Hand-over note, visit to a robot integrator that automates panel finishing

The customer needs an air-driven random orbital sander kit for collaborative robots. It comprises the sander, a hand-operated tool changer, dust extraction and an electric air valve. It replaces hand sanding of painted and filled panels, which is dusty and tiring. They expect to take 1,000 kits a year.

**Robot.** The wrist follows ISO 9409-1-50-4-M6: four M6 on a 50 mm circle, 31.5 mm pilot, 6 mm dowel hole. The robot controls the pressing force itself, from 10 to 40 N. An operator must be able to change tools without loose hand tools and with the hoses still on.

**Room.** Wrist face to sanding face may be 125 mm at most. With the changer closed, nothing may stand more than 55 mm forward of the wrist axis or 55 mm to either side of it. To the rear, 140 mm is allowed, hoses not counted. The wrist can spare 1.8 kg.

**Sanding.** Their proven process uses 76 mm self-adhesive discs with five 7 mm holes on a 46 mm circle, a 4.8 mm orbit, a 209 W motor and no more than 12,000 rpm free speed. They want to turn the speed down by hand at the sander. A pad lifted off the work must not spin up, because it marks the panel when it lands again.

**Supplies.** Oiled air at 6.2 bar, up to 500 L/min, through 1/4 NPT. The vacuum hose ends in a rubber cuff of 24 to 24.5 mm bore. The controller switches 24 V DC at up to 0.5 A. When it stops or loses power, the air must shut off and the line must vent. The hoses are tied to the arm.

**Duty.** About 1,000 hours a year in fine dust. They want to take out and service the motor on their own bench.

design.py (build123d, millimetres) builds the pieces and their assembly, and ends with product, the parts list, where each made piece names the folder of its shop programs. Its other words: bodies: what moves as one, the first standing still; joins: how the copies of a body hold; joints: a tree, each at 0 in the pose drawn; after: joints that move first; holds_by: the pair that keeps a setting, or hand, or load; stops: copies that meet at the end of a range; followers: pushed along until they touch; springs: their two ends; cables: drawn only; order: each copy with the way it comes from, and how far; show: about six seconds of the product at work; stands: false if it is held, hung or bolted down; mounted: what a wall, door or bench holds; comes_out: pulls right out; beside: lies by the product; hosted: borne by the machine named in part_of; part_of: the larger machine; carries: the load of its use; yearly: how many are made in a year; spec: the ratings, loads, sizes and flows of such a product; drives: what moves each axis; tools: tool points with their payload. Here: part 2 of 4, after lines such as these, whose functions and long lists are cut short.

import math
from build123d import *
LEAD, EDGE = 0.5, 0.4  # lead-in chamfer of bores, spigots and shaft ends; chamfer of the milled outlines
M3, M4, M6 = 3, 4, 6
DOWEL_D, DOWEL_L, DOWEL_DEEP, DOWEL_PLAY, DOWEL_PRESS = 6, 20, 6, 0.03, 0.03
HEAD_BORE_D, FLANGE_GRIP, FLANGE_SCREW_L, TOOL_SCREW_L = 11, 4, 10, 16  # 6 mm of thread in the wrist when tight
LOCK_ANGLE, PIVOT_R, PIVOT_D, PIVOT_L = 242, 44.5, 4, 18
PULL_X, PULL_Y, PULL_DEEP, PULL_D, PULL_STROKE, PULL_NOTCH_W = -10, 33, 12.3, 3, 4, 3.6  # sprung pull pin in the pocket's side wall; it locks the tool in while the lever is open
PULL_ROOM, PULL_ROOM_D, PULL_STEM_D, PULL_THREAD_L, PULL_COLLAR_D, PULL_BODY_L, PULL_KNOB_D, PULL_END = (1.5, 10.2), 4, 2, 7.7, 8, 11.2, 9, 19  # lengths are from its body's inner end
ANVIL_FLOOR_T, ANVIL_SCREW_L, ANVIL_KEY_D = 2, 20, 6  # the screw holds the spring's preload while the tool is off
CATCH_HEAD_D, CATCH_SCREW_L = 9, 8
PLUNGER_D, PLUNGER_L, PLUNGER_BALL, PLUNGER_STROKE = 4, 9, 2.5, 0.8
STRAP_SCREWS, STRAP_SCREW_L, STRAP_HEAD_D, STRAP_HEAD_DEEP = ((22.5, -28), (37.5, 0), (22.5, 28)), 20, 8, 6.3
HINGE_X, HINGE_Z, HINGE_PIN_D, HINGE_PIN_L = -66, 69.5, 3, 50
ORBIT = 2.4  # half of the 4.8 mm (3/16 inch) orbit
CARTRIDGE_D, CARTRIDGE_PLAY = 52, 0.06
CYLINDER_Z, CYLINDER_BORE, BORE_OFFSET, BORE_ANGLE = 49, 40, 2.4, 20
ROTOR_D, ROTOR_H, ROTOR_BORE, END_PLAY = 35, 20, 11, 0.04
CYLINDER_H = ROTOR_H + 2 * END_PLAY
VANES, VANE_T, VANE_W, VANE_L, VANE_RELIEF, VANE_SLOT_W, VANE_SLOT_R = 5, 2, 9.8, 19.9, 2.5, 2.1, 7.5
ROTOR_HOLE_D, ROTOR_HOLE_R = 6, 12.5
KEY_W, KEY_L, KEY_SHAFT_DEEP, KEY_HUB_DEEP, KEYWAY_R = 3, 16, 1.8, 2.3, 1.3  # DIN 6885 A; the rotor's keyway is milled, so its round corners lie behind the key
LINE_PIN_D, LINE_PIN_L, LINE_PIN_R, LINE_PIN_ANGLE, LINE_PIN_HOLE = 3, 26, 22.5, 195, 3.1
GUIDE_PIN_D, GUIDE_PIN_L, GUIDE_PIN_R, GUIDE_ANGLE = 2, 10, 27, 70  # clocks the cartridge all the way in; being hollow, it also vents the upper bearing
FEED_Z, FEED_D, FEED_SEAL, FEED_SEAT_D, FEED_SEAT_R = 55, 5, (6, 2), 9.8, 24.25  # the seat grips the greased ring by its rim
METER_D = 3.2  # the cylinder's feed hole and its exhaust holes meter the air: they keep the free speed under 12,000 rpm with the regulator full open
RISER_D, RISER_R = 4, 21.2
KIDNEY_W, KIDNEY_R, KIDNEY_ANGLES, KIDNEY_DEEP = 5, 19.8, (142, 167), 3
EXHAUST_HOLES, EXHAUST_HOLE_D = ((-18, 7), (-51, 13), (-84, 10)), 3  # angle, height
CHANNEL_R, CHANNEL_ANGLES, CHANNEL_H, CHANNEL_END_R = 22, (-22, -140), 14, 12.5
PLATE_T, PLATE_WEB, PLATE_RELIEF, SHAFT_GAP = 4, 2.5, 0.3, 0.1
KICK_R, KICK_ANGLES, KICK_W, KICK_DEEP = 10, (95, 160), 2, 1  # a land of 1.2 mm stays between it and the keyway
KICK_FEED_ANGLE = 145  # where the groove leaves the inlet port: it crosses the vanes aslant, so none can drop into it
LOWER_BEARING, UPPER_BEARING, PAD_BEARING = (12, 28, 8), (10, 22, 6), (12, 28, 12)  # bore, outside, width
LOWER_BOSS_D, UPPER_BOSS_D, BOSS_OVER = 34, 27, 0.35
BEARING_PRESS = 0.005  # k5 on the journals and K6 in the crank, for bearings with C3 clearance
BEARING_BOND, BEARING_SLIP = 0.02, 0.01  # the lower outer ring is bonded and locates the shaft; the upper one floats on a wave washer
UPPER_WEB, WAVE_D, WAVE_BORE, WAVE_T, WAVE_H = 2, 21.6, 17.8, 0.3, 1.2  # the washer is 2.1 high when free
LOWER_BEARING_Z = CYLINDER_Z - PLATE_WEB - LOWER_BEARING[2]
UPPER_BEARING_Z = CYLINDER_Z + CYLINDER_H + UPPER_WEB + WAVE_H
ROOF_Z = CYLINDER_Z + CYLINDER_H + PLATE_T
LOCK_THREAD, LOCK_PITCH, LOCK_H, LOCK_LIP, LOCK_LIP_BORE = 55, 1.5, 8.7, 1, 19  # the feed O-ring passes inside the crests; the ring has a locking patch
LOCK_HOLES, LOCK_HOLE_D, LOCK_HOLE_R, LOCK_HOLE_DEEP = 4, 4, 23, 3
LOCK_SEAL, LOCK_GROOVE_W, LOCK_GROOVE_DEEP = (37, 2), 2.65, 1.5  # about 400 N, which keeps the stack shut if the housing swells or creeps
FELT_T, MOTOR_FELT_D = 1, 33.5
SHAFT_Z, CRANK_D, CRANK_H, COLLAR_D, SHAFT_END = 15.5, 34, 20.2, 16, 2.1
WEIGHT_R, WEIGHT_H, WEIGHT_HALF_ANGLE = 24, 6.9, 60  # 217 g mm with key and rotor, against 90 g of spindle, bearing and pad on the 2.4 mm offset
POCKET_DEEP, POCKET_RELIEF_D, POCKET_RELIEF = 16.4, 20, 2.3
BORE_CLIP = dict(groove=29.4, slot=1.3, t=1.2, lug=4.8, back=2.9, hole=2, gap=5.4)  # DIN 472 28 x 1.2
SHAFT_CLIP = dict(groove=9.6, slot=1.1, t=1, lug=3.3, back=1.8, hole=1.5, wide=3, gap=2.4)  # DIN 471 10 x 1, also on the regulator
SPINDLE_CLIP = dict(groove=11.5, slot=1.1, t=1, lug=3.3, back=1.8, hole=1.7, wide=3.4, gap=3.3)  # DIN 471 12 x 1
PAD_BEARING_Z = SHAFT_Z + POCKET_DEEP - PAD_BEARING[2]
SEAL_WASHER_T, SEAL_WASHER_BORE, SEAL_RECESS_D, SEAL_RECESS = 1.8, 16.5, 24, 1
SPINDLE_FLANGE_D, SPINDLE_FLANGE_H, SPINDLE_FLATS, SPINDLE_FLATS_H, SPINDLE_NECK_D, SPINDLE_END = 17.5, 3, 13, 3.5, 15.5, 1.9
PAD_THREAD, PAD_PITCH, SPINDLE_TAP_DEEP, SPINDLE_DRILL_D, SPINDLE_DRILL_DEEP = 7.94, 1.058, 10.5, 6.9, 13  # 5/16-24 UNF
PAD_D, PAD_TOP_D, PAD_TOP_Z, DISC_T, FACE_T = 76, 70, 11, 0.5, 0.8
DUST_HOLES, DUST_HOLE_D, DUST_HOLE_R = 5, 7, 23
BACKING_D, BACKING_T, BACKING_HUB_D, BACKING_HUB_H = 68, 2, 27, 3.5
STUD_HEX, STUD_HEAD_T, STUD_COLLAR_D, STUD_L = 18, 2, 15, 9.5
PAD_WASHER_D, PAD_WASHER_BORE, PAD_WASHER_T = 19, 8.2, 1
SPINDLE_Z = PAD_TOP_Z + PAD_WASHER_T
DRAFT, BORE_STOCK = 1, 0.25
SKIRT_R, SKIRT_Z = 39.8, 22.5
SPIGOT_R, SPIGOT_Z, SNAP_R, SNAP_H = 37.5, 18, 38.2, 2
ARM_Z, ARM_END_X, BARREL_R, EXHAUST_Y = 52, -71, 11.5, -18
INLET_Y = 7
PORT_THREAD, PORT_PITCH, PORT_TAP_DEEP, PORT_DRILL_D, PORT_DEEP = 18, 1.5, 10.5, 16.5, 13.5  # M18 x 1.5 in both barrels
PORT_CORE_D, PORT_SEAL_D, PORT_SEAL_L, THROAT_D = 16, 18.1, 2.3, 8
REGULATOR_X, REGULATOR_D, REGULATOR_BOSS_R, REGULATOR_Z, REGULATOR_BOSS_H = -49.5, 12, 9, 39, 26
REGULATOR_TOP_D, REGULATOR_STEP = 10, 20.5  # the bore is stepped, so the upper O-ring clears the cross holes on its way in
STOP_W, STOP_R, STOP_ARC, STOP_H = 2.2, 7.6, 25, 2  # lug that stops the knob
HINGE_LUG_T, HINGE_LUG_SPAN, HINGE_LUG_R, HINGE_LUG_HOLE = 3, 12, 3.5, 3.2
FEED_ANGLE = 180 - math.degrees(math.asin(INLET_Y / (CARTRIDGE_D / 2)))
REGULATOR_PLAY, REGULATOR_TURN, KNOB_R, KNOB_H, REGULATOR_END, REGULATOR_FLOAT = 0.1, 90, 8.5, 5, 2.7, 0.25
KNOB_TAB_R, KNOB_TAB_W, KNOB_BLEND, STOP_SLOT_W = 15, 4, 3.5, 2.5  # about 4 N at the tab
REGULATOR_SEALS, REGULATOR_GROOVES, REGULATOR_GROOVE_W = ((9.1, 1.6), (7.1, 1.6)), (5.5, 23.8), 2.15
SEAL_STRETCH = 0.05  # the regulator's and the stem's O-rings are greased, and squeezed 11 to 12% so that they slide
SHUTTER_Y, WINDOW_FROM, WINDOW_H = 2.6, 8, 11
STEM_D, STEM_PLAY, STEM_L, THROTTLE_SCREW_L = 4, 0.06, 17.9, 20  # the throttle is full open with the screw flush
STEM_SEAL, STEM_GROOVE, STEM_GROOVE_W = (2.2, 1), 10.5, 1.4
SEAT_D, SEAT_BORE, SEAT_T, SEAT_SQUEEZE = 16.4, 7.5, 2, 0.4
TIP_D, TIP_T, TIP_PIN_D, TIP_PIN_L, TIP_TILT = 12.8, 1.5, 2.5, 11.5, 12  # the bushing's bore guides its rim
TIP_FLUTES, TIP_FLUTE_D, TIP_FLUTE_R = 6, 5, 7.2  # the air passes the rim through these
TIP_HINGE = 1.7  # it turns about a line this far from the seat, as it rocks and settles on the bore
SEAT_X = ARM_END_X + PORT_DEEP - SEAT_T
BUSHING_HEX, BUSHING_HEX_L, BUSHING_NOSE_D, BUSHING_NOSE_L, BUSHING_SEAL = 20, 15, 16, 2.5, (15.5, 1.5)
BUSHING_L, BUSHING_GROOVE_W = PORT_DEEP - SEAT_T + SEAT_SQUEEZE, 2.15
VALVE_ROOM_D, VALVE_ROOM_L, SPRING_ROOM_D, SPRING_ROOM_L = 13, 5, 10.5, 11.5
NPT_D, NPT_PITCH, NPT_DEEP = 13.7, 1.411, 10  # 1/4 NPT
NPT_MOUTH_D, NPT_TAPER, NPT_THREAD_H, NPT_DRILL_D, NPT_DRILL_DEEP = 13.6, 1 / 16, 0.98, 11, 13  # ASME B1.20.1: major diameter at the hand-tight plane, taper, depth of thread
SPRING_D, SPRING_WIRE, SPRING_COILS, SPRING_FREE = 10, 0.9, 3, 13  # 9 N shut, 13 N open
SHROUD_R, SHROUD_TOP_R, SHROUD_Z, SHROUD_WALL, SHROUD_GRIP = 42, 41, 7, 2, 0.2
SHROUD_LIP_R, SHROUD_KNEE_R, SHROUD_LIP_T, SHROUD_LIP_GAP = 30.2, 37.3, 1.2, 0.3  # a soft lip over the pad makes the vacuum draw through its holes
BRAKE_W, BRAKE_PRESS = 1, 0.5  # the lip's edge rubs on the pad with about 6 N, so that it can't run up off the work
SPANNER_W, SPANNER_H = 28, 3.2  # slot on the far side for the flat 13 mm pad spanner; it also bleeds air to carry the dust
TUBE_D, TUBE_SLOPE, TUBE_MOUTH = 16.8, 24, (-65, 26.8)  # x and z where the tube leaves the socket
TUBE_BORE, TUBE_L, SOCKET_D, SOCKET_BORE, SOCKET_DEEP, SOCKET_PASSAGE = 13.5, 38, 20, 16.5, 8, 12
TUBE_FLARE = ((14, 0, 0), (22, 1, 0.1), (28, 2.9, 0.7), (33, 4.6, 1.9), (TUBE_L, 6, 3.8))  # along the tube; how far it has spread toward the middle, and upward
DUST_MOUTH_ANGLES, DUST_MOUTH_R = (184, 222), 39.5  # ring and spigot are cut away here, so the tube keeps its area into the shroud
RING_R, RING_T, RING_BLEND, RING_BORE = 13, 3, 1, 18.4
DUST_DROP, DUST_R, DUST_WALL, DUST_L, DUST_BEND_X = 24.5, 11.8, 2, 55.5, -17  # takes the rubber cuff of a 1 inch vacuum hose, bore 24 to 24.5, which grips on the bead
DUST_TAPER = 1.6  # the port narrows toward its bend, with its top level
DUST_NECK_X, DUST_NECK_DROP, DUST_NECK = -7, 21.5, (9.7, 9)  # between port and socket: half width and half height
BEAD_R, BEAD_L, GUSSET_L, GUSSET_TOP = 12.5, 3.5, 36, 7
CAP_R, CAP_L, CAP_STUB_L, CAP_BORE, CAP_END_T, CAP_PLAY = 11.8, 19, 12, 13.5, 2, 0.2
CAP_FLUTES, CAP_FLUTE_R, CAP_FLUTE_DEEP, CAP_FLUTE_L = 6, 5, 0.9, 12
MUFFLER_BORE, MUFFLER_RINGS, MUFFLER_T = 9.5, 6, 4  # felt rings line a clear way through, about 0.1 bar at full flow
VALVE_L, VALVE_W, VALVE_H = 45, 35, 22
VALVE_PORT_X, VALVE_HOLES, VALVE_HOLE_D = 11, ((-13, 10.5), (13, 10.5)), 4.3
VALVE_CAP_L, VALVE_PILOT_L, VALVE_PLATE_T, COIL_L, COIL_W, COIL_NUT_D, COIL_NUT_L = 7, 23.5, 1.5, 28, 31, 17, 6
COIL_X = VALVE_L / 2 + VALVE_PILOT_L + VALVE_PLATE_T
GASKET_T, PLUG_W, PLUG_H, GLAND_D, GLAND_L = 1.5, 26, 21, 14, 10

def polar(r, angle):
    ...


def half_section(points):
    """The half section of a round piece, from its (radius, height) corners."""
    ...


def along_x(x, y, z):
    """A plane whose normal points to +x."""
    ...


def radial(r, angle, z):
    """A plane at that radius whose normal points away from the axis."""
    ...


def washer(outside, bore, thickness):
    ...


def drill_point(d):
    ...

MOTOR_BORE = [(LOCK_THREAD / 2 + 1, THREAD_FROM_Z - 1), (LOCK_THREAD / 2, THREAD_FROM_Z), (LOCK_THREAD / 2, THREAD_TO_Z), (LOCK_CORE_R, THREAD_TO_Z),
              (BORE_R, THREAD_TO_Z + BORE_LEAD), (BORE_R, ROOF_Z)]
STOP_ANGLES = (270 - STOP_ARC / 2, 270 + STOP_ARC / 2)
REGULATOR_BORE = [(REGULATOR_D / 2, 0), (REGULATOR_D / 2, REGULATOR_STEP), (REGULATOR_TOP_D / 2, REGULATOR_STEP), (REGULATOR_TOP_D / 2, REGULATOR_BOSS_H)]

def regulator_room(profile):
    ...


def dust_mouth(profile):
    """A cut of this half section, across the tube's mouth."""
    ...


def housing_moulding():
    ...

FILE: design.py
def make_housing():
    with BuildPart() as housing:
        add(housing_moulding())
        revolve(half_section([(0, MOTOR_BORE[0][1]), *MOTOR_BORE, (0, ROOF_Z)]), Axis.Z, mode=Mode.SUBTRACT)
        add(regulator_room(REGULATOR_BORE), mode=Mode.SUBTRACT)
        for y in (EXHAUST_Y, INLET_Y):
            with Locations(Plane((ARM_END_X, y, ARM_Z), z_dir=(-1, 0, 0))):
                CounterBoreHole(PORT_DRILL_D / 2, PORT_THREAD / 2, PORT_TAP_DEEP, PORT_DEEP)
        with Locations(Plane((ARM_END_X, INLET_Y, ARM_Z), z_dir=(-1, 0, 0))):
            CounterSinkHole(PORT_SEAL_D / 2, PORT_SEAL_D / 2 + 0.3, PORT_SEAL_L, 90)
        with Locations(Plane((HINGE_X, INLET_Y, HINGE_Z), z_dir=(0, 1, 0))):
            Cylinder(HINGE_LUG_HOLE / 2, 2 * HINGE_LUG_SPAN, mode=Mode.SUBTRACT)
    return housing.part


# ---------------------------------------------------------------- Shroud, dust outlet and muffler
TUBE_WAY = Vector(math.cos(math.radians(TUBE_SLOPE)), 0, -math.sin(math.radians(TUBE_SLOPE)))
SHROUD_LIP_Z = PAD_TOP_Z + SHROUD_LIP_GAP
SHROUD_FLOOR_Z, BRAKE_Z = SHROUD_LIP_Z + SHROUD_LIP_T, PAD_TOP_Z - BRAKE_PRESS
SHROUD_LIP = [(SHROUD_R - SHROUD_WALL, SHROUD_Z), (SHROUD_KNEE_R, SHROUD_LIP_Z), (SHROUD_LIP_R + BRAKE_W + 2, SHROUD_LIP_Z), (SHROUD_LIP_R + BRAKE_W, BRAKE_Z), (SHROUD_LIP_R, BRAKE_Z),
              (SHROUD_LIP_R, BRAKE_Z + SHROUD_LIP_T), (SHROUD_LIP_R + BRAKE_W + 1.5, SHROUD_FLOOR_Z)]
SHROUD_INSIDE = [(SHROUD_R - SHROUD_WALL - 0.8, SHROUD_FLOOR_Z), (SHROUD_R - SHROUD_WALL - 0.6, SPIGOT_Z - 1.5), (SNAP_R, SPIGOT_Z - 0.5), (SNAP_R, SPIGOT_Z + SNAP_H),
                 (SPIGOT_R - SHROUD_GRIP, SPIGOT_Z + SNAP_H), (SPIGOT_R - SHROUD_GRIP, SKIRT_Z)]


def across_tube(along, mouth=(TUBE_MOUTH[0], EXHAUST_Y, TUBE_MOUTH[1])):
    """A plane across the dust tube, so far down from the socket's mouth."""
    return Plane(Vector(mouth) + TUBE_WAY * along, x_dir=(0, 1, 0), z_dir=TUBE_WAY)


def shroud_tube_bore():
    """It widens as the shroud's floor cuts it off; the soft tube stretches a sixth over the core's tip."""
    with BuildPart() as bore:
        for along, spread, _ in ((-SOCKET_DEEP, 0, 0), (0, 0, 0), (7, 0, 0), *TUBE_FLARE):
            with BuildSketch(across_tube(along)):
                with Locations((spread, 0)):
                    Ellipse(TUBE_BORE / 2 + spread + 0.01, TUBE_BORE / 2)
        loft()
        split(bisect_by=Plane.XY.offset(SHROUD_FLOOR_Z))
        Cylinder(DUST_MOUTH_R - 0.5, 4 * SKIRT_Z, mode=Mode.SUBTRACT)
    return bore.part


def spanner_slot():
    with BuildPart() as slot:
        with BuildSketch(radial(SHROUD_KNEE_R - 2, 90, SHROUD_FLOOR_Z)):
            RectangleRounded(SPANNER_W, SPANNER_H, 1, align=(Align.CENTER, Align.MIN))
        extrude(amount=SHROUD_R - SHROUD_KNEE_R + 3)
    return slot.part


def shroud_ring():
    with BuildSketch(Plane.XZ) as section:
        with BuildLine():
            Polyline((SKIRT_R, SKIRT_Z), *SHROUD_INSIDE[::-1], *SHROUD_LIP[::-1], (SHROUD_R, SHROUD_Z), (SHROUD_TOP_R, SKIRT_Z - 1.5))
            TangentArc((SHROUD_TOP_R, SKIRT_Z - 1.5), (SKIRT_R, SKIRT_Z), tangent=(SHROUD_TOP_R - SHROUD_R, SKIRT_Z - 1.5 - SHROUD_Z))
        make_face()
    return section.sketch


def make_shroud():
    with BuildPart() as shroud:
        for along, spread, rise in ((-SOCKET_DEEP, 0, 0), (0, 0, 0), (7, 0, 0), *TUBE_FLARE):
            with BuildSketch(across_tube(along)):
                with Locations((spread, rise)):
                    Ellipse(TUBE_D / 2 + spread + rise / 2 + 0.01, TUBE_D / 2 + rise)
        loft()
        split(bisect_by=Plane.XY.offset(SHROUD_Z + 0.3))
        revolve(half_section([(0, 0), (SHROUD_R - 1, 0), (SKIRT_R - 0.1, SKIRT_Z - 1.5), (SKIRT_R + 0.2, 2 * SKIRT_Z), (0, 2 * SKIRT_Z)]), Axis.Z, mode=Mode.SUBTRACT)
        revolve(shroud_ring(), Axis.Z)
        add(shroud_tube_bore(), mode=Mode.SUBTRACT)
        add(dust_mouth([(SPIGOT_R - 1, SHROUD_FLOOR_Z + 1), (DUST_MOUTH_R - 0.1, SHROUD_FLOOR_Z + 1), (DUST_MOUTH_R, SKIRT_Z), (SPIGOT_R - 1, SKIRT_Z)]), mode=Mode.SUBTRACT)
        add(spanner_slot(), mode=Mode.SUBTRACT)
    return shroud.part


BEND_R, BEND_DROP = DUST_R - DUST_TAPER, DUST_DROP - DUST_TAPER
SOCKET_MOUTH = (TUBE_MOUTH[0] - ARM_END_X, 0, TUBE_MOUTH[1] - ARM_Z)
SOCKET_CORE = ((-0.5, 6.2, 5.2, 23), (10.5, 7.6, 7.3, 24.9))  # sections: x, half width, half height, drop


def outlet_port_bore():
    with BuildPart() as bore:
        for x, radius, drop in ((-DUST_L, DUST_R - DUST_WALL + 0.2, DUST_DROP), (DUST_BEND_X, BEND_R - DUST_WALL - 0.2, BEND_DROP),
                                (DUST_NECK_X, TUBE_BORE / 2 + 0.1, DUST_NECK_DROP + 0.4), (SOCKET_CORE[0][0], TUBE_BORE / 2 - 0.1, DUST_NECK_DROP + 0.4)):
            with BuildSketch(along_x(x, 0, -drop)):
                Circle(radius)
        loft(ruled=True)
    return bore.part


def outlet_socket_core():
    with BuildPart() as core:
        for x, wide, high, drop in SOCKET_CORE:
            with BuildSketch(along_x(x, 0, -drop)):
                Ellipse(wide, high)
        loft(ruled=True)
    return core.part


def cap_room(length):
    """Room for the muffler cap, which also hollows the gusset; its floor clears the bead."""
    with BuildPart() as room:
        with BuildSketch(along_x(-RING_T, 0, 0)):
            Circle(CAP_R + CAP_PLAY)
        extrude(amount=-length, taper=-DRAFT / 2)
        with BuildSketch(along_x(-RING_T, 0, 0)):
            Rectangle(2 * (DUST_R - DUST_WALL), DUST_DROP - 2, align=(Align.CENTER, Align.MAX))
        extrude(amount=-length, taper=-DRAFT / 2)
        with Locations(along_x(-RING_T, 0, -DUST_DROP)):
            Cylinder(BEAD_R + 0.1, length, align=(Align.CENTER, Align.CENTER, Align.MAX), mode=Mode.SUBTRACT)
    return room.part


def outlet_skin():
    """Ring, gusset, hose port and socket, solid. The origin is the middle of the ring's face on the barrel."""
    lean = math.degrees(math.asin((RING_R - BEND_R) / BEND_DROP))
    with BuildPart() as outlet:
        with BuildSketch(along_x(0, 0, 0)):
            Circle(RING_R)
            Polygon(polar(RING_R, 180 + lean), (0.3 - BEND_R, -BEND_DROP), (BEND_R - 0.3, -BEND_DROP), polar(RING_R, -lean), align=None)
        extrude(amount=-GUSSET_L)
        fillet(outlet.faces().sort_by(Axis.X)[-1].edges().filter_by_position(Axis.Z, 1 - BEND_DROP, RING_R + 1), RING_BLEND)
        with BuildSketch(Plane.XZ):
            Polygon((-RING_T, 2 * RING_R), (-2 * GUSSET_L, 2 * RING_R), (-2 * GUSSET_L, -DUST_DROP), (-GUSSET_L, -DUST_DROP), (-RING_T, GUSSET_TOP), align=None)
        extrude(amount=2 * RING_R, both=True, mode=Mode.SUBTRACT)
        with BuildSketch(Plane.XZ.shift_origin((0, 0, -DUST_DROP))):  # bead
            Polygon((-DUST_L, 0), (BEAD_L + LEAD - DUST_L, 0), (BEAD_L + LEAD - DUST_L, DUST_R - LEAD), (BEAD_L - DUST_L, BEAD_R), (1.5 - DUST_L, BEAD_R), (-DUST_L, DUST_R), align=None)
        revolve(axis=Axis((0, 0, -DUST_DROP), (1, 0, 0)))
        bead, bend = Vector(BEAD_L / 2 - DUST_L, 0, -DUST_DROP), Vector(DUST_BEND_X, 0, -BEND_DROP)
        across_bend = Plane(bend, x_dir=(0, 1, 0), z_dir=bend - bead)
        with Locations(across_bend):
            Cone(DUST_R, BEND_R, (bend - bead).length, align=(Align.CENTER, Align.CENTER, Align.MAX))
        with BuildSketch(across_bend):
            Circle(BEND_R)
        for x in (DUST_NECK_X, -RING_T / 2):
            with BuildSketch(along_x(x, 0, -DUST_NECK_DROP)):
                Ellipse(*DUST_NECK)
        loft(ruled=True)
        with BuildSketch(across_tube(0, SOCKET_MOUTH)):
            Circle(SOCKET_D / 2)
        extrude(amount=-2 * SOCKET_DEEP)
        add(cap_room(GUSSET_L), mode=Mode.SUBTRACT)
    return outlet.part


def outlet_moulding():
    """The slide of the socket draws along x, so it leaves the socket's roof to be drilled."""
    with BuildPart() as outlet:
        add(outlet_skin())
        add(outlet_port_bore(), mode=Mode.SUBTRACT)
        add(outlet_socket_core(), mode=Mode.SUBTRACT)
        with Locations(along_x(0, 0, 0)):
            Hole(RING_BORE / 2, RING_T)
    return outlet.part


def make_dust_outlet():
    with BuildPart() as outlet:
        add(outlet_moulding())
        with Locations(across_tube(0, SOCKET_MOUTH)):
            CounterBoreHole(TUBE_BORE / 2, SOCKET_BORE / 2, SOCKET_DEEP, SOCKET_PASSAGE)
    return outlet.part


def muffler_cap_moulding(stub_d=PORT_THREAD + 2 * BORE_STOCK):
    """z = 0 is the face that bears on the outlet's ring; the stub points to +z."""
    with BuildPart() as cap:
        revolve(half_section([(0, -CAP_L), (CAP_R - 1.6, -CAP_L), (CAP_R - 0.6, 0.4 - CAP_L), (CAP_R - 0.2, 1.4 - CAP_L), (CAP_R, 0), (stub_d / 2 + 0.12, 0), (stub_d / 2, CAP_STUB_L), (CAP_BORE / 2, CAP_STUB_L),
                              (CAP_BORE / 2 - 0.25, CAP_END_T - CAP_L), (0, CAP_END_T - CAP_L)]), Axis.Z)
        with PolarLocations(CAP_R - CAP_FLUTE_DEEP + CAP_FLUTE_R, CAP_FLUTES, 180 / CAP_FLUTES):
            with Locations((0, 0, CAP_FLUTE_L - CAP_L - 2)):
                Cone(CAP_FLUTE_R + 0.2, CAP_FLUTE_R, CAP_FLUTE_L, align=(Align.CENTER, Align.CENTER, Align.MAX), mode=Mode.SUBTRACT)
                Cone(CAP_FLUTE_R, CAP_FLUTE_R - 1.5, 3, align=(Align.CENTER, Align.CENTER, Align.MIN), mode=Mode.SUBTRACT)
        with Locations((0, 0, CAP_END_T - CAP_L)):
            Hole(MUFFLER_BORE / 2, CAP_END_T)
    return cap.part


CAP_STUB = [(PORT_THREAD / 2 - 1, CAP_STUB_L), (PORT_THREAD / 2, CAP_STUB_L - 1), (PORT_THREAD / 2, 0)]


def make_muffler_cap():
    with BuildPart() as cap:
        add(muffler_cap_moulding())
        revolve(half_section([*CAP_STUB, (CAP_R, 0), (CAP_R, CAP_STUB_L)]), Axis.Z, mode=Mode.SUBTRACT)
    return cap.part


def make_muffler_felt():
    return washer(CAP_BORE, MUFFLER_BORE, MUFFLER_T)


# ---------------------------------------------------------------- Air motor
BORE_CENTRE = polar(BORE_OFFSET, BORE_ANGLE)
LINE_PIN_AT = polar(LINE_PIN_R, LINE_PIN_ANGLE)
CARTRIDGE_R = (CARTRIDGE_D - CARTRIDGE_PLAY) / 2
VANE_ANGLES = [(k + 0.5) * 360 / VANES for k in range(VANES)]  # from the key


def arc_slot(radius, angles, width, centre=(0, 0)):
    with BuildSketch() as slot:
        SlotArc(CenterArc(centre, radius, min(angles), max(angles) - min(angles), mode=Mode.PRIVATE), width)
    return slot.sketch


def make_cylinder():
    with BuildPart() as cylinder:
        Cylinder(CARTRIDGE_R, CYLINDER_H, align=(Align.CENTER, Align.CENTER, Align.MIN))
        chamfer(cylinder.edges().filter_by(GeomType.CIRCLE), LEAD)
        with Locations((*BORE_CENTRE, CYLINDER_H)):
            Hole(CYLINDER_BORE / 2, CYLINDER_H)
        with Locations((*LINE_PIN_AT, CYLINDER_H)):
            Hole(LINE_PIN_D / 2, CYLINDER_H)
        # inlet: O-ring seat, feed hole, riser, and a port in each end
        with Locations(radial(CARTRIDGE_R, FEED_ANGLE, FEED_Z - CYLINDER_Z)):
            CounterBoreHole(METER_D / 2, FEED_SEAT_D / 2, CARTRIDGE_R - FEED_SEAT_R, CARTRIDGE_R - RISER_R)
        with Locations((*polar(RISER_R, FEED_ANGLE), CYLINDER_H)):
            Hole(RISER_D / 2, CYLINDER_H)
        for z in (0, CYLINDER_H - KIDNEY_DEEP):
            extrude(Plane.XY.offset(z) * arc_slot(KIDNEY_R, KIDNEY_ANGLES, KIDNEY_W), KIDNEY_DEEP, dir=(0, 0, 1), mode=Mode.SUBTRACT)
        # exhaust: staggered holes into a channel round the outside
        channel = arc_slot(CHANNEL_R + CHANNEL_END_R, CHANNEL_ANGLES, 2 * CHANNEL_END_R, BORE_CENTRE)
        extrude(Plane.XY.offset((CYLINDER_H - CHANNEL_H) / 2) * channel, CHANNEL_H, dir=(0, 0, 1), mode=Mode.SUBTRACT)
        with Locations(*[Pos(*BORE_CENTRE) * radial(CHANNEL_R + 1, angle, z).location for angle, z in EXHAUST_HOLES]):
            Hole(EXHAUST_HOLE_D / 2, 5)
    return cylinder.part


def end_plate_profiles(seat_d, floor, top, boss_d):
    """Outside and bearing seat of an end plate, from the bearing's side down; z = 0 is the working face."""
    outside = [(boss_d / 2 - LEAD, top), (boss_d / 2, top - LEAD), (boss_d / 2, PLATE_T), (CARTRIDGE_R - LEAD, PLATE_T), (CARTRIDGE_R, PLATE_T - LEAD), (CARTRIDGE_R, 0)]
    return outside, [(seat_d / 2 + LEAD, top), (seat_d / 2, top - LEAD), (seat_d / 2, floor)]


UPPER_OUTSIDE, UPPER_SEAT = end_plate_profiles(UPPER_BEARING[1] + BEARING_SLIP, UPPER_WEB, UPPER_WEB + WAVE_H + UPPER_BEARING[2] + BOSS_OVER, UPPER_BOSS_D)
LOWER_OUTSIDE, LOWER_SEAT = end_plate_profiles(LOWER_BEARING[1] + BEARING_BOND, PLATE_WEB, PLATE_WEB + LOWER_BEARING[2] + BOSS_OVER, LOWER_BOSS_D)
UPPER_HOLE_R, LOWER_HOLE_R, LEDGE_R = ROTOR_BORE / 2 + SHAFT_GAP, LOWER_BEARING[0] / 2 + SHAFT_GAP, LOWER_BEARING[1] / 2 - 2.5
UPPER_PLATE = UPPER_OUTSIDE, [*UPPER_SEAT, (UPPER_HOLE_R, UPPER_WEB), (UPPER_HOLE_R, 0)]
LOWER_PLATE = LOWER_OUTSIDE, [*LOWER_SEAT, (LEDGE_R, PLATE_WEB), (LEDGE_R, PLATE_WEB - PLATE_RELIEF), (LOWER_HOLE_R, PLATE_WEB - PLATE_RELIEF), (LOWER_HOLE_R, 0)]
VENT_L = CARTRIDGE_R - UPPER_BEARING[1] / 2 - 0.2  # the drill's point just opens into the bearing's seat


def make_upper_end_plate():
    with BuildPart() as plate:
        revolve(half_section(UPPER_PLATE[0] + UPPER_PLATE[1][::-1]), Axis.Z)
        with Locations((*LINE_PIN_AT, PLATE_T)):
            Hole(LINE_PIN_HOLE / 2, PLATE_T)
        with Locations(radial(CARTRIDGE_R, GUIDE_ANGLE, PLATE_T / 2)):
            Hole(GUIDE_PIN_D / 2, VENT_L)
        with Locations(radial(CARTRIDGE_R - VENT_L, GUIDE_ANGLE, PLATE_T / 2)):
            Cone(0, GUIDE_PIN_D / 2, drill_point(GUIDE_PIN_D), align=(Align.CENTER, Align.CENTER, Align.MAX), mode=Mode.SUBTRACT)
    return plate.part


def kick_groove():
    """Leads inlet air under the vanes, to throw them out at the start."""
    inner, port = Vector(polar(KICK_R, KICK_ANGLES[1])), Vector(polar(KIDNEY_R, KICK_FEED_ANGLE))
    with BuildSketch() as groove:
        add(arc_slot(KICK_R, KICK_ANGLES, KICK_W))
        SlotCenterPoint((inner + port) / 2, port, KICK_W)
    return groove.sketch


def make_lower_end_plate():
    with BuildPart() as plate:
        revolve(half_section([(r, -z) for r, z in LOWER_PLATE[0] + LOWER_PLATE[1][::-1]]), Axis.Z)
        with Locations(LINE_PIN_AT):
            Hole(LINE_PIN_HOLE / 2, PLATE_T)
        extrude(kick_groove(), KICK_DEEP, dir=(0, 0, -1), mode=Mode.SUBTRACT)
    return plate.part


def rotor_keyway():
    with BuildSketch() as keyway:
        with Locations((ROTOR_BORE / 2 + KEY_HUB_DEEP, 0)):
            RectangleRounded(ROTOR_BORE / 2, KEY_W, KEYWAY_R, align=(Align.MAX, Align.CENTER))
    return keyway.sketch


def make_rotor():
    with BuildPart() as rotor:
        with BuildSketch():
            Circle(ROTOR_D / 2)
            with PolarLocations(VANE_SLOT_R, VANES, VANE_ANGLES[0]):
                Rectangle(ROTOR_D / 2, VANE_SLOT_W, align=(Align.MIN, Align.CENTER), mode=Mode.SUBTRACT)
            with PolarLocations(ROTOR_HOLE_R, VANES):
                Circle(ROTOR_HOLE_D / 2, mode=Mode.SUBTRACT)
            add(rotor_keyway(), mode=Mode.SUBTRACT)
        extrude(amount=ROTOR_H)
        with Locations(Rot(180, 0, 0)):
            CounterSinkHole(ROTOR_BORE / 2, ROTOR_BORE / 2 + 0.3, ROTOR_H, 90)
    return rotor.part


def vane_outline():
    """x runs outward from the centre of the round tip, y along the rotor."""
    with BuildSketch() as outline:
        with Locations((VANE_T / 2, 0)):
            Rectangle(VANE_W, VANE_L, align=(Align.MAX, Align.CENTER))
        chamfer(outline.vertices().group_by(Axis.X)[0], VANE_RELIEF)
    return outline.sketch


def make_vane():
    with BuildPart() as vane:
        extrude(vane_outline(), VANE_T / 2, both=True)
        fillet(vane.edges().filter_by(Axis.Y).group_by(Axis.X)[-1], VANE_T / 2 - 0.01)
    return vane.part


def vane_reach(angle):
    """How far from the shaft the centre of a vane's tip stands when it touches the bore."""
    off = math.radians(angle - BORE_ANGLE)
    return BORE_OFFSET * math.cos(off) + math.sqrt((CYLINDER_BORE / 2 - VANE_T / 2 - 0.01) ** 2 - (BORE_OFFSET * math.sin(off)) ** 2)


LOCK_BORE_R, LOCK_GROOVE_R = LOWER_BOSS_D / 2 + 0.15, sum(LOCK_SEAL) / 2
LOCK_OUTSIDE = [(LOCK_THREAD / 2 - 1, LOCK_H), (LOCK_THREAD / 2, LOCK_H - 1), (LOCK_THREAD / 2, 1), (LOCK_THREAD / 2 - 1, 0)]
LOCK_INSIDE = [(LOCK_BORE_R + 0.3, LOCK_H), (LOCK_BORE_R, LOCK_H - 0.3), (LOCK_BORE_R, LOCK_LIP), (LOCK_LIP_BORE / 2, LOCK_LIP), (LOCK_LIP_BORE / 2, 0)]


def make_lock_ring():
    with BuildPart() as ring:
        revolve(half_section(LOCK_OUTSIDE + LOCK_INSIDE[::-1]), Axis.Z)
        with BuildSketch(Plane.XY.offset(LOCK_H)):
            Circle(LOCK_GROOVE_R + LOCK_GROOVE_W / 2)
            Circle(LOCK_GROOVE_R - LOCK_GROOVE_W / 2, mode=Mode.SUBTRACT)
        extrude(amount=-LOCK_GROOVE_DEEP, mode=Mode.SUBTRACT)
        with BuildSketch():  # holes for the pin spanner
            with PolarLocations(LOCK_HOLE_R, LOCK_HOLES):
                Circle(LOCK_HOLE_D / 2)
        extrude(amount=LOCK_HOLE_DEEP, mode=Mode.SUBTRACT)
    return ring.part


def make_motor_felt():
    return washer(MOTOR_FELT_D, COLLAR_D, FELT_T)


# ---------------------------------------------------------------- Shaft, spindle and pad
COLLAR_H, SEAT_H, JOURNAL_H = LOWER_BEARING_Z - SHAFT_Z, CYLINDER_Z - SHAFT_Z - 0.2, UPPER_BEARING_Z - SHAFT_Z
CLIP_H = JOURNAL_H + UPPER_BEARING[2]
SHAFT_L = CLIP_H + SHAFT_END
KEY_H = CYLINDER_Z + CYLINDER_H / 2 - SHAFT_Z
ROTOR_SEAT_D = ROTOR_BORE - 0.02
UPPER_JOURNAL_D, LOWER_JOURNAL_D, POCKET_D = UPPER_BEARING[0] + BEARING_PRESS, LOWER_BEARING[0] + BEARING_PRESS, PAD_BEARING[1] - BEARING_PRESS
SHANK = [(UPPER_JOURNAL_D / 2 - 0.3, SHAFT_L), (UPPER_JOURNAL_D / 2, SHAFT_L - 0.3), (UPPER_JOURNAL_D / 2, JOURNAL_H), (ROTOR_SEAT_D / 2, JOURNAL_H), (ROTOR_SEAT_D / 2, SEAT_H - LEAD),
         (LOWER_JOURNAL_D / 2, SEAT_H - 2 * LEAD), (LOWER_JOURNAL_D / 2, COLLAR_H), (COLLAR_D / 2, COLLAR_H), (COLLAR_D / 2, CRANK_H)]
BORE_CLIP_H = POCKET_DEEP - PAD_BEARING[2] - SEAL_WASHER_T
POCKET = [(POCKET_D / 2 + LEAD, 0), (POCKET_D / 2, LEAD), (POCKET_D / 2, POCKET_DEEP), (POCKET_RELIEF_D / 2, POCKET_DEEP), (POCKET_RELIEF_D / 2, POCKET_DEEP + POCKET_RELIEF), (0, POCKET_DEEP + POCKET_RELIEF)]


def weight_outline():
    """The counterweight lies opposite the offset pocket, and its flanks run onto the crank."""
    horn = Vector(polar(WEIGHT_R, 180 - WEIGHT_HALF_ANGLE))
    lever = horn - Vector(ORBIT, 0)
    foot = Vector(ORBIT, 0) + Vector(polar(CRANK_D / 2, math.degrees(math.atan2(lever.Y, lever.X) - math.acos(CRANK_D / 2 / lever.length))))
    with BuildSketch() as outline:
        with BuildLine():
            ThreePointArc(horn, (-WEIGHT_R, 0), (horn.X, -horn.Y))
            Line((horn.X, -horn.Y), (foot.X, -foot.Y))
            ThreePointArc((foot.X, -foot.Y), (ORBIT + CRANK_D / 2, 0), foot)
            Line(foot, horn)
        make_face()
    return outline.sketch


def make_shaft():
    """z = 0 is the underside; the pocket is offset toward +x."""
    with BuildPart() as shaft:
        extrude(weight_outline(), WEIGHT_H, dir=(0, 0, 1))
        with BuildSketch(Plane.XY.offset(WEIGHT_H)):
            with Locations((ORBIT, 0)):
                Circle(CRANK_D / 2)
        extrude(amount=CRANK_H - WEIGHT_H)
        revolve(half_section([(0, SHAFT_L), *SHANK, (0, CRANK_H)]), Axis.Z)
        revolve(Pos(ORBIT, 0) * half_section([(0, 0), *POCKET]), Axis((ORBIT, 0, 0), (0, 0, 1)), mode=Mode.SUBTRACT)
        with BuildSketch(Plane((ORBIT, 0, BORE_CLIP_H))):
            Circle(BORE_CLIP["groove"] / 2)
        extrude(amount=-BORE_CLIP["slot"], mode=Mode.SUBTRACT)
        with BuildSketch(Plane.XY.offset(CLIP_H)):
            Circle(UPPER_BEARING[0])
            Circle(SHAFT_CLIP["groove"] / 2, mode=Mode.SUBTRACT)
        extrude(amount=SHAFT_CLIP["slot"], mode=Mode.SUBTRACT)
        with BuildSketch(along_x(KEY_SHAFT_DEEP - ROTOR_BORE / 2, 0, KEY_H)):
            SlotOverall(KEY_L, KEY_W, rotation=90)
        extrude(amount=-KEY_W, mode=Mode.SUBTRACT)
    return shaft.part


SPINDLE_SHOULDER = PAD_BEARING_Z - SPINDLE_Z
SPINDLE_CLIP_H = SPINDLE_SHOULDER + PAD_BEARING[2]
SPINDLE_L = SPINDLE_CLIP_H + SPINDLE_END
SPINDLE_R = (PAD_BEARING[0] + BEARING_PRESS) / 2
SPINDLE_PROFILE = [(SPINDLE_R - 0.3, SPINDLE_L), (SPINDLE_R, SPINDLE_L - 0.3), (SPINDLE_R, SPINDLE_SHOULDER), (SPINDLE_NECK_D / 2, SPINDLE_SHOULDER),
                   (SPINDLE_NECK_D / 2, SPINDLE_FLANGE_H), (SPINDLE_FLANGE_D / 2, SPINDLE_FLANGE_H), (SPINDLE_FLANGE_D / 2, 0)]


def make_spindle():
    thread = [(PAD_THREAD / 2 + 0.3, 0), (PAD_THREAD / 2, 0.3), (PAD_THREAD / 2, SPINDLE_TAP_DEEP), (SPINDLE_DRILL_D / 2, SPINDLE_TAP_DEEP), (SPINDLE_DRILL_D / 2, SPINDLE_DRILL_DEEP),
              (0, SPINDLE_DRILL_DEEP + drill_point(SPINDLE_DRILL_D))]
    with BuildPart() as spindle:
        revolve(half_section([(0, SPINDLE_L), *SPINDLE_PROFILE, *thread]), Axis.Z)
        with BuildSketch():  # spanner flats
            with PolarLocations(SPINDLE_FLATS / 2, 2):
                Rectangle(SPINDLE_FLANGE_D, SPINDLE_FLANGE_D, align=(Align.MIN, Align.CENTER))
        extrude(amount=SPINDLE_FLATS_H, mode=Mode.SUBTRACT)
        with BuildSketch(Plane.XY.offset(SPINDLE_CLIP_H)):
            Circle(PAD_BEARING[0])
            Circle(SPINDLE_CLIP["groove"] / 2, mode=Mode.SUBTRACT)
        extrude(amount=SPINDLE_CLIP["slot"], mode=Mode.SUBTRACT)
    return spindle.part


SEAL_WASHER_R = PAD_BEARING[1] / 2 - 0.05
SEAL_WASHER_INSIDE = [(SEAL_RECESS_D / 2, SEAL_WASHER_T), (SEAL_RECESS_D / 2, SEAL_WASHER_T - SEAL_RECESS), (SEAL_WASHER_BORE / 2, SEAL_WASHER_T - SEAL_RECESS), (SEAL_WASHER_BORE / 2, 0)]


def make_seal_washer():
    with BuildPart() as ring:
        revolve(half_section([(SEAL_WASHER_R, 0), (SEAL_WASHER_R, SEAL_WASHER_T), *SEAL_WASHER_INSIDE]), Axis.Z)
    return ring.part


def make_spindle_felt():
    return washer(SEAL_RECESS_D, SPINDLE_NECK_D, FELT_T)


def make_pad_washer():
    return washer(PAD_WASHER_D, PAD_WASHER_BORE, PAD_WASHER_T)


STUD_RELIEF_R, STUD_RELIEF_W = PAD_THREAD / 2 - 0.8, 2
STUD_PROFILE = [(PAD_THREAD / 2 - 0.8, STUD_L), (PAD_THREAD / 2, STUD_L - 0.8), (PAD_THREAD / 2, 0), (STUD_COLLAR_D / 2, 0), (STUD_COLLAR_D / 2, -BACKING_T)]


def make_pad_stud():
    with BuildPart() as stud:
        revolve(half_section([(0, STUD_L), *STUD_PROFILE, (0, -BACKING_T)]), Axis.Z)
        with BuildSketch(Plane.XY.offset(-BACKING_T)):
            RegularPolygon(STUD_HEX / 2, 6, major_radius=False)
        extrude(amount=-STUD_HEAD_T)
        with BuildSketch():
            Circle(PAD_THREAD)
            Circle(STUD_RELIEF_R, mode=Mode.SUBTRACT)
        extrude(amount=STUD_RELIEF_W, mode=Mode.SUBTRACT)
    return stud.part


DUST_HOLES_AT = [polar(DUST_HOLE_R, k * 360 / DUST_HOLES) for k in range(DUST_HOLES)]
BACKING_HUB = [(BACKING_HUB_D / 2 + 1, -BACKING_T), (BACKING_HUB_D / 2, -BACKING_T - BACKING_HUB_H), (0, -BACKING_T - BACKING_HUB_H)]
CUSHION_H = PAD_TOP_Z - BACKING_T - FACE_T - DISC_T

def make_pad_backing():
    """Moulded round the stud's head; z = 0 is the top."""
    with BuildPart() as backing:
        revolve(half_section([(0, 0), (BACKING_D / 2, 0), (BACKING_D / 2 - 0.1, -BACKING_T), *BACKING_HUB]), Axis.Z)
        add(make_pad_stud(), mode=Mode.SUBTRACT)
        with Locations(*DUST_HOLES_AT):
            Hole(DUST_HOLE_D / 2, BACKING_T)
    return backing.part


def make_pad_cushion():
    """Foamed onto the backing; z = 0 is the backing's top."""
    face = -BACKING_T - CUSHION_H
    with BuildPart() as cushion:
        revolve(half_section([(0, face), (PAD_D / 2, face), (PAD_D / 2 - 0.2, face + 3), (PAD_TOP_D / 2, -BACKING_T), *BACKING_HUB]), Axis.Z)
        with BuildSketch(Plane.XY.offset(face)):
            with Locations(*DUST_HOLES_AT):
                Circle(DUST_HOLE_D / 2 + 0.15)
        extrude(amount=CUSHION_H, taper=DRAFT, mode=Mode.SUBTRACT)
    return cushion.part


def holed_disc(thickness):
    with BuildPart() as disc:
        with BuildSketch():
            Circle(PAD_D / 2)
            with Locations(*DUST_HOLES_AT):
                Circle(DUST_HOLE_D / 2, mode=Mode.SUBTRACT)
        extrude(amount=thickness)
    return disc.part


def make_pad_face():
    return holed_disc(FACE_T)


def make_abrasive_disc():
    return holed_disc(DISC_T)


# ---------------------------------------------------------------- Throttle
REGULATOR_R, REGULATOR_TOP_R, REGULATOR_L = (REGULATOR_D - REGULATOR_PLAY) / 2, (REGULATOR_TOP_D - REGULATOR_PLAY) / 2, REGULATOR_BOSS_H + REGULATOR_END
REGULATOR_PROFILE = [(REGULATOR_TOP_R - LEAD, REGULATOR_L), (REGULATOR_TOP_R, REGULATOR_L - LEAD), (REGULATOR_TOP_R, REGULATOR_STEP), (REGULATOR_R, REGULATOR_STEP - 1),
                     (REGULATOR_R, 0)]
REGULATOR_CUTS = [*[(z - REGULATOR_GROOVE_W / 2, REGULATOR_GROOVE_W, seal[0] + SEAL_STRETCH) for z, seal in zip(REGULATOR_GROOVES, REGULATOR_SEALS)],
                  (REGULATOR_BOSS_H + REGULATOR_FLOAT, SHAFT_CLIP["slot"], SHAFT_CLIP["groove"])]
STOP_SLOT_SHORT = math.degrees((STOP_SLOT_W - STOP_W) / 2 / STOP_R)
STOP_SLOT = (STOP_ANGLES[0] + STOP_SLOT_SHORT, STOP_ANGLES[1] + REGULATOR_TURN - STOP_SLOT_SHORT)


def knob_outline():
    with BuildSketch() as knob:
        Circle(KNOB_R)
        SlotCenterPoint((-KNOB_TAB_R / 2, 0), (KNOB_TAB_W / 2 - KNOB_TAB_R, 0), KNOB_TAB_W)
        fillet(knob.vertices().filter_by_position(Axis.X, -KNOB_R, 0), KNOB_BLEND)
    return knob.sketch


def make_regulator():
    """z = 0 is the face of the knob that lies under the boss. The shutter turns across the feed."""
    with BuildPart() as regulator:
        revolve(half_section([(0, REGULATOR_L), *REGULATOR_PROFILE, (0, 0)]), Axis.Z)
        extrude(knob_outline(), KNOB_H, dir=(0, 0, -1))
        for z, width, bottom in REGULATOR_CUTS:
            with BuildSketch(Plane.XY.offset(z)):
                Circle(REGULATOR_D)
                Circle(bottom / 2, mode=Mode.SUBTRACT)
            extrude(amount=width, mode=Mode.SUBTRACT)
        with Locations((0, SHUTTER_Y, WINDOW_FROM)):
            Box(REGULATOR_D, REGULATOR_D, WINDOW_H, align=(Align.CENTER, Align.MAX, Align.MIN), mode=Mode.SUBTRACT)
        with Locations((0, 0, REGULATOR_L)):
            CounterSinkHole(STEM_D / 2, STEM_D / 2 + 0.4, REGULATOR_L - WINDOW_FROM - WINDOW_H, 90)
        extrude(arc_slot(STOP_R, STOP_SLOT, STOP_SLOT_W), KNOB_H, dir=(0, 0, -1), mode=Mode.SUBTRACT)
    return regulator.part


STEM_R = (STEM_D - STEM_PLAY) / 2
STEM_PROFILE = [(STEM_R - 0.3, STEM_L), (STEM_R, STEM_L - 0.3), (STEM_R, 0)]


def make_valve_stem():
    with BuildPart() as stem:
        revolve(half_section([(0, STEM_L), *STEM_PROFILE, (0, 0)]), Axis.Z)
        with BuildSketch(Plane.XY.offset(STEM_GROOVE)):
            Circle(STEM_D)
            Circle((STEM_SEAL[0] + SEAL_STRETCH) / 2, mode=Mode.SUBTRACT)
        extrude(amount=STEM_GROOVE_W / 2, both=True, mode=Mode.SUBTRACT)
    return stem.part


TIP_PROFILE = [(TIP_PIN_D / 2 - 0.3, TIP_PIN_L), (TIP_PIN_D / 2, TIP_PIN_L - 0.3), (TIP_PIN_D / 2, 0), (TIP_D / 2, 0), (TIP_D / 2, -TIP_T)]


def make_tip_valve():
    with BuildPart() as valve:
        revolve(half_section([(0, TIP_PIN_L), *TIP_PROFILE, (0, -TIP_T)]), Axis.Z)
        with PolarLocations(TIP_FLUTE_R, TIP_FLUTES):
            Hole(TIP_FLUTE_D / 2, TIP_T)
    return valve.part


def make_valve_seat():
    return washer(SEAT_D, SEAT_BORE, SEAT_T)


TILT = math.radians(TIP_TILT)
TIP_PIVOT = (SEAT_X - TIP_HINGE, INLET_Y, ARM_Z + TIP_D / 2)  # the disc rocks on its upper rim
STEM_Z = TIP_PIVOT[2] - (TIP_D - TIP_PIN_D) / 2 / math.cos(TILT) - (REGULATOR_X - STEM_R - TIP_PIVOT[0]) * math.tan(TILT)
STEM_STROKE = ARM_Z + TIP_PIN_D / 2 - STEM_Z
SPRING_X = ARM_END_X + BUSHING_L - SPRING_ROOM_L
SPRING_L = TIP_PIVOT[0] + (TIP_HINGE - TIP_T) / math.cos(TILT) - (TIP_D + SPRING_D) / 2 * math.tan(TILT) - SPRING_X


def make_valve_spring():
    return washer(SPRING_D, SPRING_D - 2 * SPRING_WIRE, SPRING_L)


BUSHING_OUTSIDE = [(BUSHING_NOSE_D / 2 - 0.3, BUSHING_L), (BUSHING_NOSE_D / 2, BUSHING_L - 0.3), (BUSHING_NOSE_D / 2, BUSHING_L - BUSHING_NOSE_L), (PORT_THREAD / 2, BUSHING_L - BUSHING_NOSE_L - 1), (PORT_THREAD / 2, 0)]
BUSHING_CORNER_R = BUSHING_HEX / math.sqrt(3)
BUSHING_CHAMFER = [(BUSHING_HEX / 2 - LEAD, -BUSHING_HEX_L), (BUSHING_HEX / 2 + 2, 2 + LEAD - BUSHING_HEX_L)]


def npt_radius(depth):
    """Of the tapered thread's major cone, so far in from its mouth."""
    return (NPT_MOUTH_D - NPT_TAPER * depth) / 2


def make_inlet_bushing():
    """z = 0 is the face that bears on the barrel; the 1/4 NPT inlet opens to -z."""
    inside = [(npt_radius(LEAD) + LEAD, -BUSHING_HEX_L), (npt_radius(LEAD), LEAD - BUSHING_HEX_L), (npt_radius(NPT_DEEP), NPT_DEEP - BUSHING_HEX_L), (NPT_DRILL_D / 2, NPT_DEEP - BUSHING_HEX_L),
              (NPT_DRILL_D / 2, NPT_DRILL_DEEP - BUSHING_HEX_L), (SEAT_BORE / 2, NPT_DRILL_DEEP - BUSHING_HEX_L + drill_point(NPT_DRILL_D - SEAT_BORE)),
              (SEAT_BORE / 2, BUSHING_L - SPRING_ROOM_L), (SPRING_ROOM_D / 2, BUSHING_L - SPRING_ROOM_L), (SPRING_ROOM_D / 2, BUSHING_L - VALVE_ROOM_L),
              (VALVE_ROOM_D / 2, BUSHING_L - VALVE_ROOM_L), (VALVE_ROOM_D / 2, BUSHING_L)]
    with BuildPart() as bushing:
        with BuildSketch():
            RegularPolygon(BUSHING_HEX / 2, 6, major_radius=False)
        extrude(amount=-BUSHING_HEX_L)
        revolve(half_section([*BUSHING_CHAMFER, (BUSHING_CHAMFER[1][0], -BUSHING_HEX_L)]), Axis.Z, mode=Mode.SUBTRACT)
        revolve(half_section([(0, BUSHING_L), *BUSHING_OUTSIDE, (0, 0)]), Axis.Z)
        with BuildSketch():  # the thread's relief takes the O-ring
            Circle(PORT_THREAD)
            Circle(BUSHING_SEAL[0] / 2, mode=Mode.SUBTRACT)
        extrude(amount=BUSHING_GROOVE_W, mode=Mode.SUBTRACT)
        revolve(half_section([(0, -BUSHING_HEX_L), *inside, (0, BUSHING_L)]), Axis.Z, mode=Mode.SUBTRACT)
    return bushing.part


# ---------------------------------------------------------------- Standard parts
def socket_screw(head, d, length, key, deep):
    """head: the (radius, height) corners of its head, from the shank up."""
    top = head[-1][1] if head else 0
    with BuildPart() as screw:
        revolve(half_section([(0, -length), (0.4 * d, -length), (d / 2, 0.1 * d - length), *(head or [(d / 2, 0)]), (0, top)]), Axis.Z)
        with BuildSketch(Plane.XY.offset(top)):
            RegularPolygon(key / 2, 6, major_radius=False)
        extrude(amount=-deep, mode=Mode.SUBTRACT)
    return screw.part


def cap_screw(d, length, head, key):
    return socket_screw([(d / 2, 0), (head / 2, 0), (head / 2, 0.9 * d), (0.45 * head, d)], d, length, key, 0.55 * d)


def button_screw(length):
    return socket_screw([(M6 / 2, 0), (5.25, 0), (5.25, 0.5), (4.75, 1.3), (3.7, 2.4), (2.4, 3.3)], M6, length, 4, 2.1)


def make_flange_screw():
    return button_screw(FLANGE_SCREW_L)


def make_tool_screw():
    return button_screw(TOOL_SCREW_L)


def make_strap_screw():
    return cap_screw(M4, STRAP_SCREW_L, 7, 3)


def make_catch_screw():
    return socket_screw([(M4 / 2, -2.48), (4.48, 0)], M4, CATCH_SCREW_L, 2.5, 1.8)


def make_throttle_screw():
    return socket_screw([], M6, THROTTLE_SCREW_L, 3, 3.5)


def make_anvil_screw():
    return cap_screw(M3, ANVIL_SCREW_L, 5.5, 2.5)


def dowel(d, length):
    with BuildPart() as pin:
        Cylinder(d / 2, length, align=(Align.CENTER, Align.CENTER, Align.MIN))
        chamfer(pin.edges().filter_by(GeomType.CIRCLE), 0.08 * d)
    return pin.part


def make_pivot_pin():
    return dowel(PIVOT_D, PIVOT_L)


def make_tool_dowel():
    return dowel(DOWEL_D, DOWEL_L)


def spring_pin(d, length):
    with BuildPart() as pin:
        Cylinder(d / 2, length, align=(Align.CENTER, Align.CENTER, Align.MAX))
        chamfer(pin.edges().filter_by(GeomType.CIRCLE), 0.1 * d)
        Hole(0.3 * d, length)
        Box(0.12 * d, d, length, align=(Align.CENTER, Align.MAX, Align.MAX), mode=Mode.SUBTRACT)
    return pin.part


def make_line_pin():
    return spring_pin(LINE_PIN_D, LINE_PIN_L)


def make_guide_pin():
    return spring_pin(GUIDE_PIN_D, GUIDE_PIN_L)


def make_hinge_pin():
    return spring_pin(HINGE_PIN_D, HINGE_PIN_L)


def make_rotor_key():
    with BuildPart() as key:
        with BuildSketch():
            SlotOverall(KEY_L, KEY_W)
        extrude(amount=KEY_W)
        chamfer(key.faces().sort_by(Axis.Z)[0].edges() + key.faces().sort_by(Axis.Z)[-1].edges(), 0.2)
    return key.part


def outside_circlip(sizes):
    groove, t, lug, back, hole, wide, gap = (sizes[size] for size in ("groove", "t", "lug", "back", "hole", "wide", "gap"))
    inner, across = groove / 2, gap / 2 + wide / 2
    with BuildPart() as ring:
        with BuildSketch():
            with Locations((0, 0.2 * back)):
                Circle(inner + 0.8 * back)
            with Locations((-across, -0.6 * inner), (across, -0.6 * inner)):
                Rectangle(wide, inner + lug, align=(Align.CENTER, Align.MAX))
            Circle(inner + lug, mode=Mode.INTERSECT)
            Circle(inner, mode=Mode.SUBTRACT)
            Rectangle(gap, inner + 2 * lug, align=(Align.CENTER, Align.MAX), mode=Mode.SUBTRACT)
            with Locations(*[(side * across, -math.sqrt((inner + lug - hole) ** 2 - across**2)) for side in (-1, 1)]):
                Circle(hole / 2, mode=Mode.SUBTRACT)
        extrude(amount=t)
    return ring.part


def make_shaft_circlip():
    return outside_circlip(SHAFT_CLIP)


def make_spindle_circlip():
    return outside_circlip(SPINDLE_CLIP)


def make_wave_washer():
    """Three waves, at its working height."""
    wave = (WAVE_H - WAVE_T) / 2
    rims = [Edge.make_spline([(*polar(d / 2, angle), wave + wave * math.cos(math.radians(3 * angle))) for angle in range(0, 360, 10)], periodic=True) for d in (WAVE_BORE, WAVE_D)]
    with BuildPart() as ring:
        extrude(Face.make_surface_from_curves(*rims), WAVE_T, dir=(0, 0, 1))
    return ring.part


def make_bore_circlip():
    outer, lug, back, hole, gap = BORE_CLIP["groove"] / 2, *(BORE_CLIP[size] for size in ("lug", "back", "hole", "gap"))
    reach, across = outer - lug + hole, gap / 2 + hole
    turn = math.asin(across / reach)
    with BuildPart() as ring:
        with BuildSketch():
            Circle(outer + back)
            with Locations((0, -0.2 * back)):
                Circle(outer - 0.8 * back, mode=Mode.SUBTRACT)
            with Locations(Rot(0, 0, math.degrees(turn)) * Pos(-gap / 4, -outer)):
                Rectangle(2 * hole + gap / 2, 2 * lug)
            mirror(about=Plane.YZ)
            Circle(outer, mode=Mode.INTERSECT)
            Rectangle(gap, 2 * outer, align=(Align.CENTER, Align.MAX), mode=Mode.SUBTRACT)
            with Locations(*[(side * across, -reach * math.cos(turn)) for side in (-1, 1)]):
                Circle(hole / 2, mode=Mode.SUBTRACT)
        extrude(amount=BORE_CLIP["t"])
    return ring.part


def inner_ring(bore, outside, width):
    with BuildPart() as ring:
        add(washer(bore + 0.32 * (outside - bore), bore, width))
        chamfer(ring.edges().filter_by(GeomType.CIRCLE).group_by(SortBy.RADIUS)[0], 0.3)
    return ring.part


def outer_ring(bore, outside, width):
    """With the balls and shields, which stand back from the ring's faces."""
    inside, race = (bore + 0.32 * (outside - bore)) / 2 + 0.1, (outside - 0.3 * (outside - bore)) / 2
    with BuildPart() as ring:
        revolve(half_section([(inside, 0.3), (race, 0.3), (race, 0), (outside / 2, 0), (outside / 2, width), (race, width), (race, width - 0.3), (inside, width - 0.3)]), Axis.Z)
        chamfer(ring.edges().filter_by(GeomType.CIRCLE).group_by(SortBy.RADIUS)[-1], 0.3)
    return ring.part


def o_ring(bore, cord):
    with BuildPart() as ring:
        Torus((bore + cord) / 2, cord / 2)
    return ring.part


def make_plunger_body():
    ball = PLUNGER_BALL / 2
    with BuildPart() as body:
        Cylinder(PLUNGER_D / 2, PLUNGER_L, align=(Align.CENTER, Align.CENTER, Align.MAX))
        chamfer(body.edges().filter_by(GeomType.CIRCLE), 0.3)
        Hole(ball - 0.02, 0.15)
        with Locations((0, 0, -0.15)):
            Hole(ball + 0.05, 0.6 * PLUNGER_L)
        with Locations((0, 0, -PLUNGER_L)):
            Box(PLUNGER_D, 0.6, 1.4, mode=Mode.SUBTRACT)
    return body.part


def make_plunger_ball():
    with BuildPart() as ball:
        with Locations((0, 0, PLUNGER_STROKE - PLUNGER_BALL / 2)):
            Sphere(PLUNGER_BALL / 2)
    return ball.part


def make_pull_pin_body():
    """z = 0 is its inner end; z points out of the robot plate."""
    low, high = PULL_ROOM
    with BuildPart() as body:
        revolve(half_section([(PULL_D / 2 + 0.05, 0), (M6 / 2 - 0.3, 0), (M6 / 2, 0.3), (M6 / 2, PULL_THREAD_L), (PULL_COLLAR_D / 2, PULL_THREAD_L), (PULL_COLLAR_D / 2, PULL_BODY_L),
                              (PULL_STEM_D / 2 + 0.05, PULL_BODY_L), (PULL_STEM_D / 2 + 0.05, high), (PULL_ROOM_D / 2, high), (PULL_ROOM_D / 2, low), (PULL_D / 2 + 0.05, low)]), Axis.Z)
    return body.part


def make_pull_pin():
    """Pin and knob; its collar stands for the spring too, pressed solid."""
    low, high = PULL_ROOM
    collar = PULL_ROOM_D / 2 - 0.1
    with BuildPart() as pin:
        revolve(half_section([(0, -PULL_STROKE), (PULL_D / 2 - LEAD, -PULL_STROKE), (PULL_D / 2, LEAD - PULL_STROKE), (PULL_D / 2, low), (collar, low), (collar, high - PULL_STROKE),
                              (PULL_STEM_D / 2, high - PULL_STROKE), (PULL_STEM_D / 2, PULL_BODY_L + 0.2), (PULL_KNOB_D / 2, PULL_BODY_L + 0.2), (PULL_KNOB_D / 2, PULL_END), (0, PULL_END)]), Axis.Z)
    return pin.part


# ---------------------------------------------------------------- Solenoid valve: supply and exhaust at -y, outlet at +y, coil at +x
def valve_port(x, side):
    return Plane((x, side * VALVE_W / 2, VALVE_H / 2), x_dir=(1, 0, 0), z_dir=(0, side, 0))


VALVE_PORTS = ((-VALVE_PORT_X, -1), (0, 1), (VALVE_PORT_X, -1))
COIL_Y = (VALVE_W - COIL_W) / 2
PLUG_Y = VALVE_W / 2 + GASKET_T
GLAND_AT = (COIL_X + COIL_L + GLAND_L, PLUG_Y + PLUG_W / 2 + 2, VALVE_H / 2)


def valve_block(x, length, width=VALVE_W, y=0, height=VALVE_H, radius=0.8):
    with BuildPart() as block:
        with BuildSketch(along_x(x, y, VALVE_H / 2)):
            RectangleRounded(width, height, radius)
        extrude(amount=length)
    return block.part
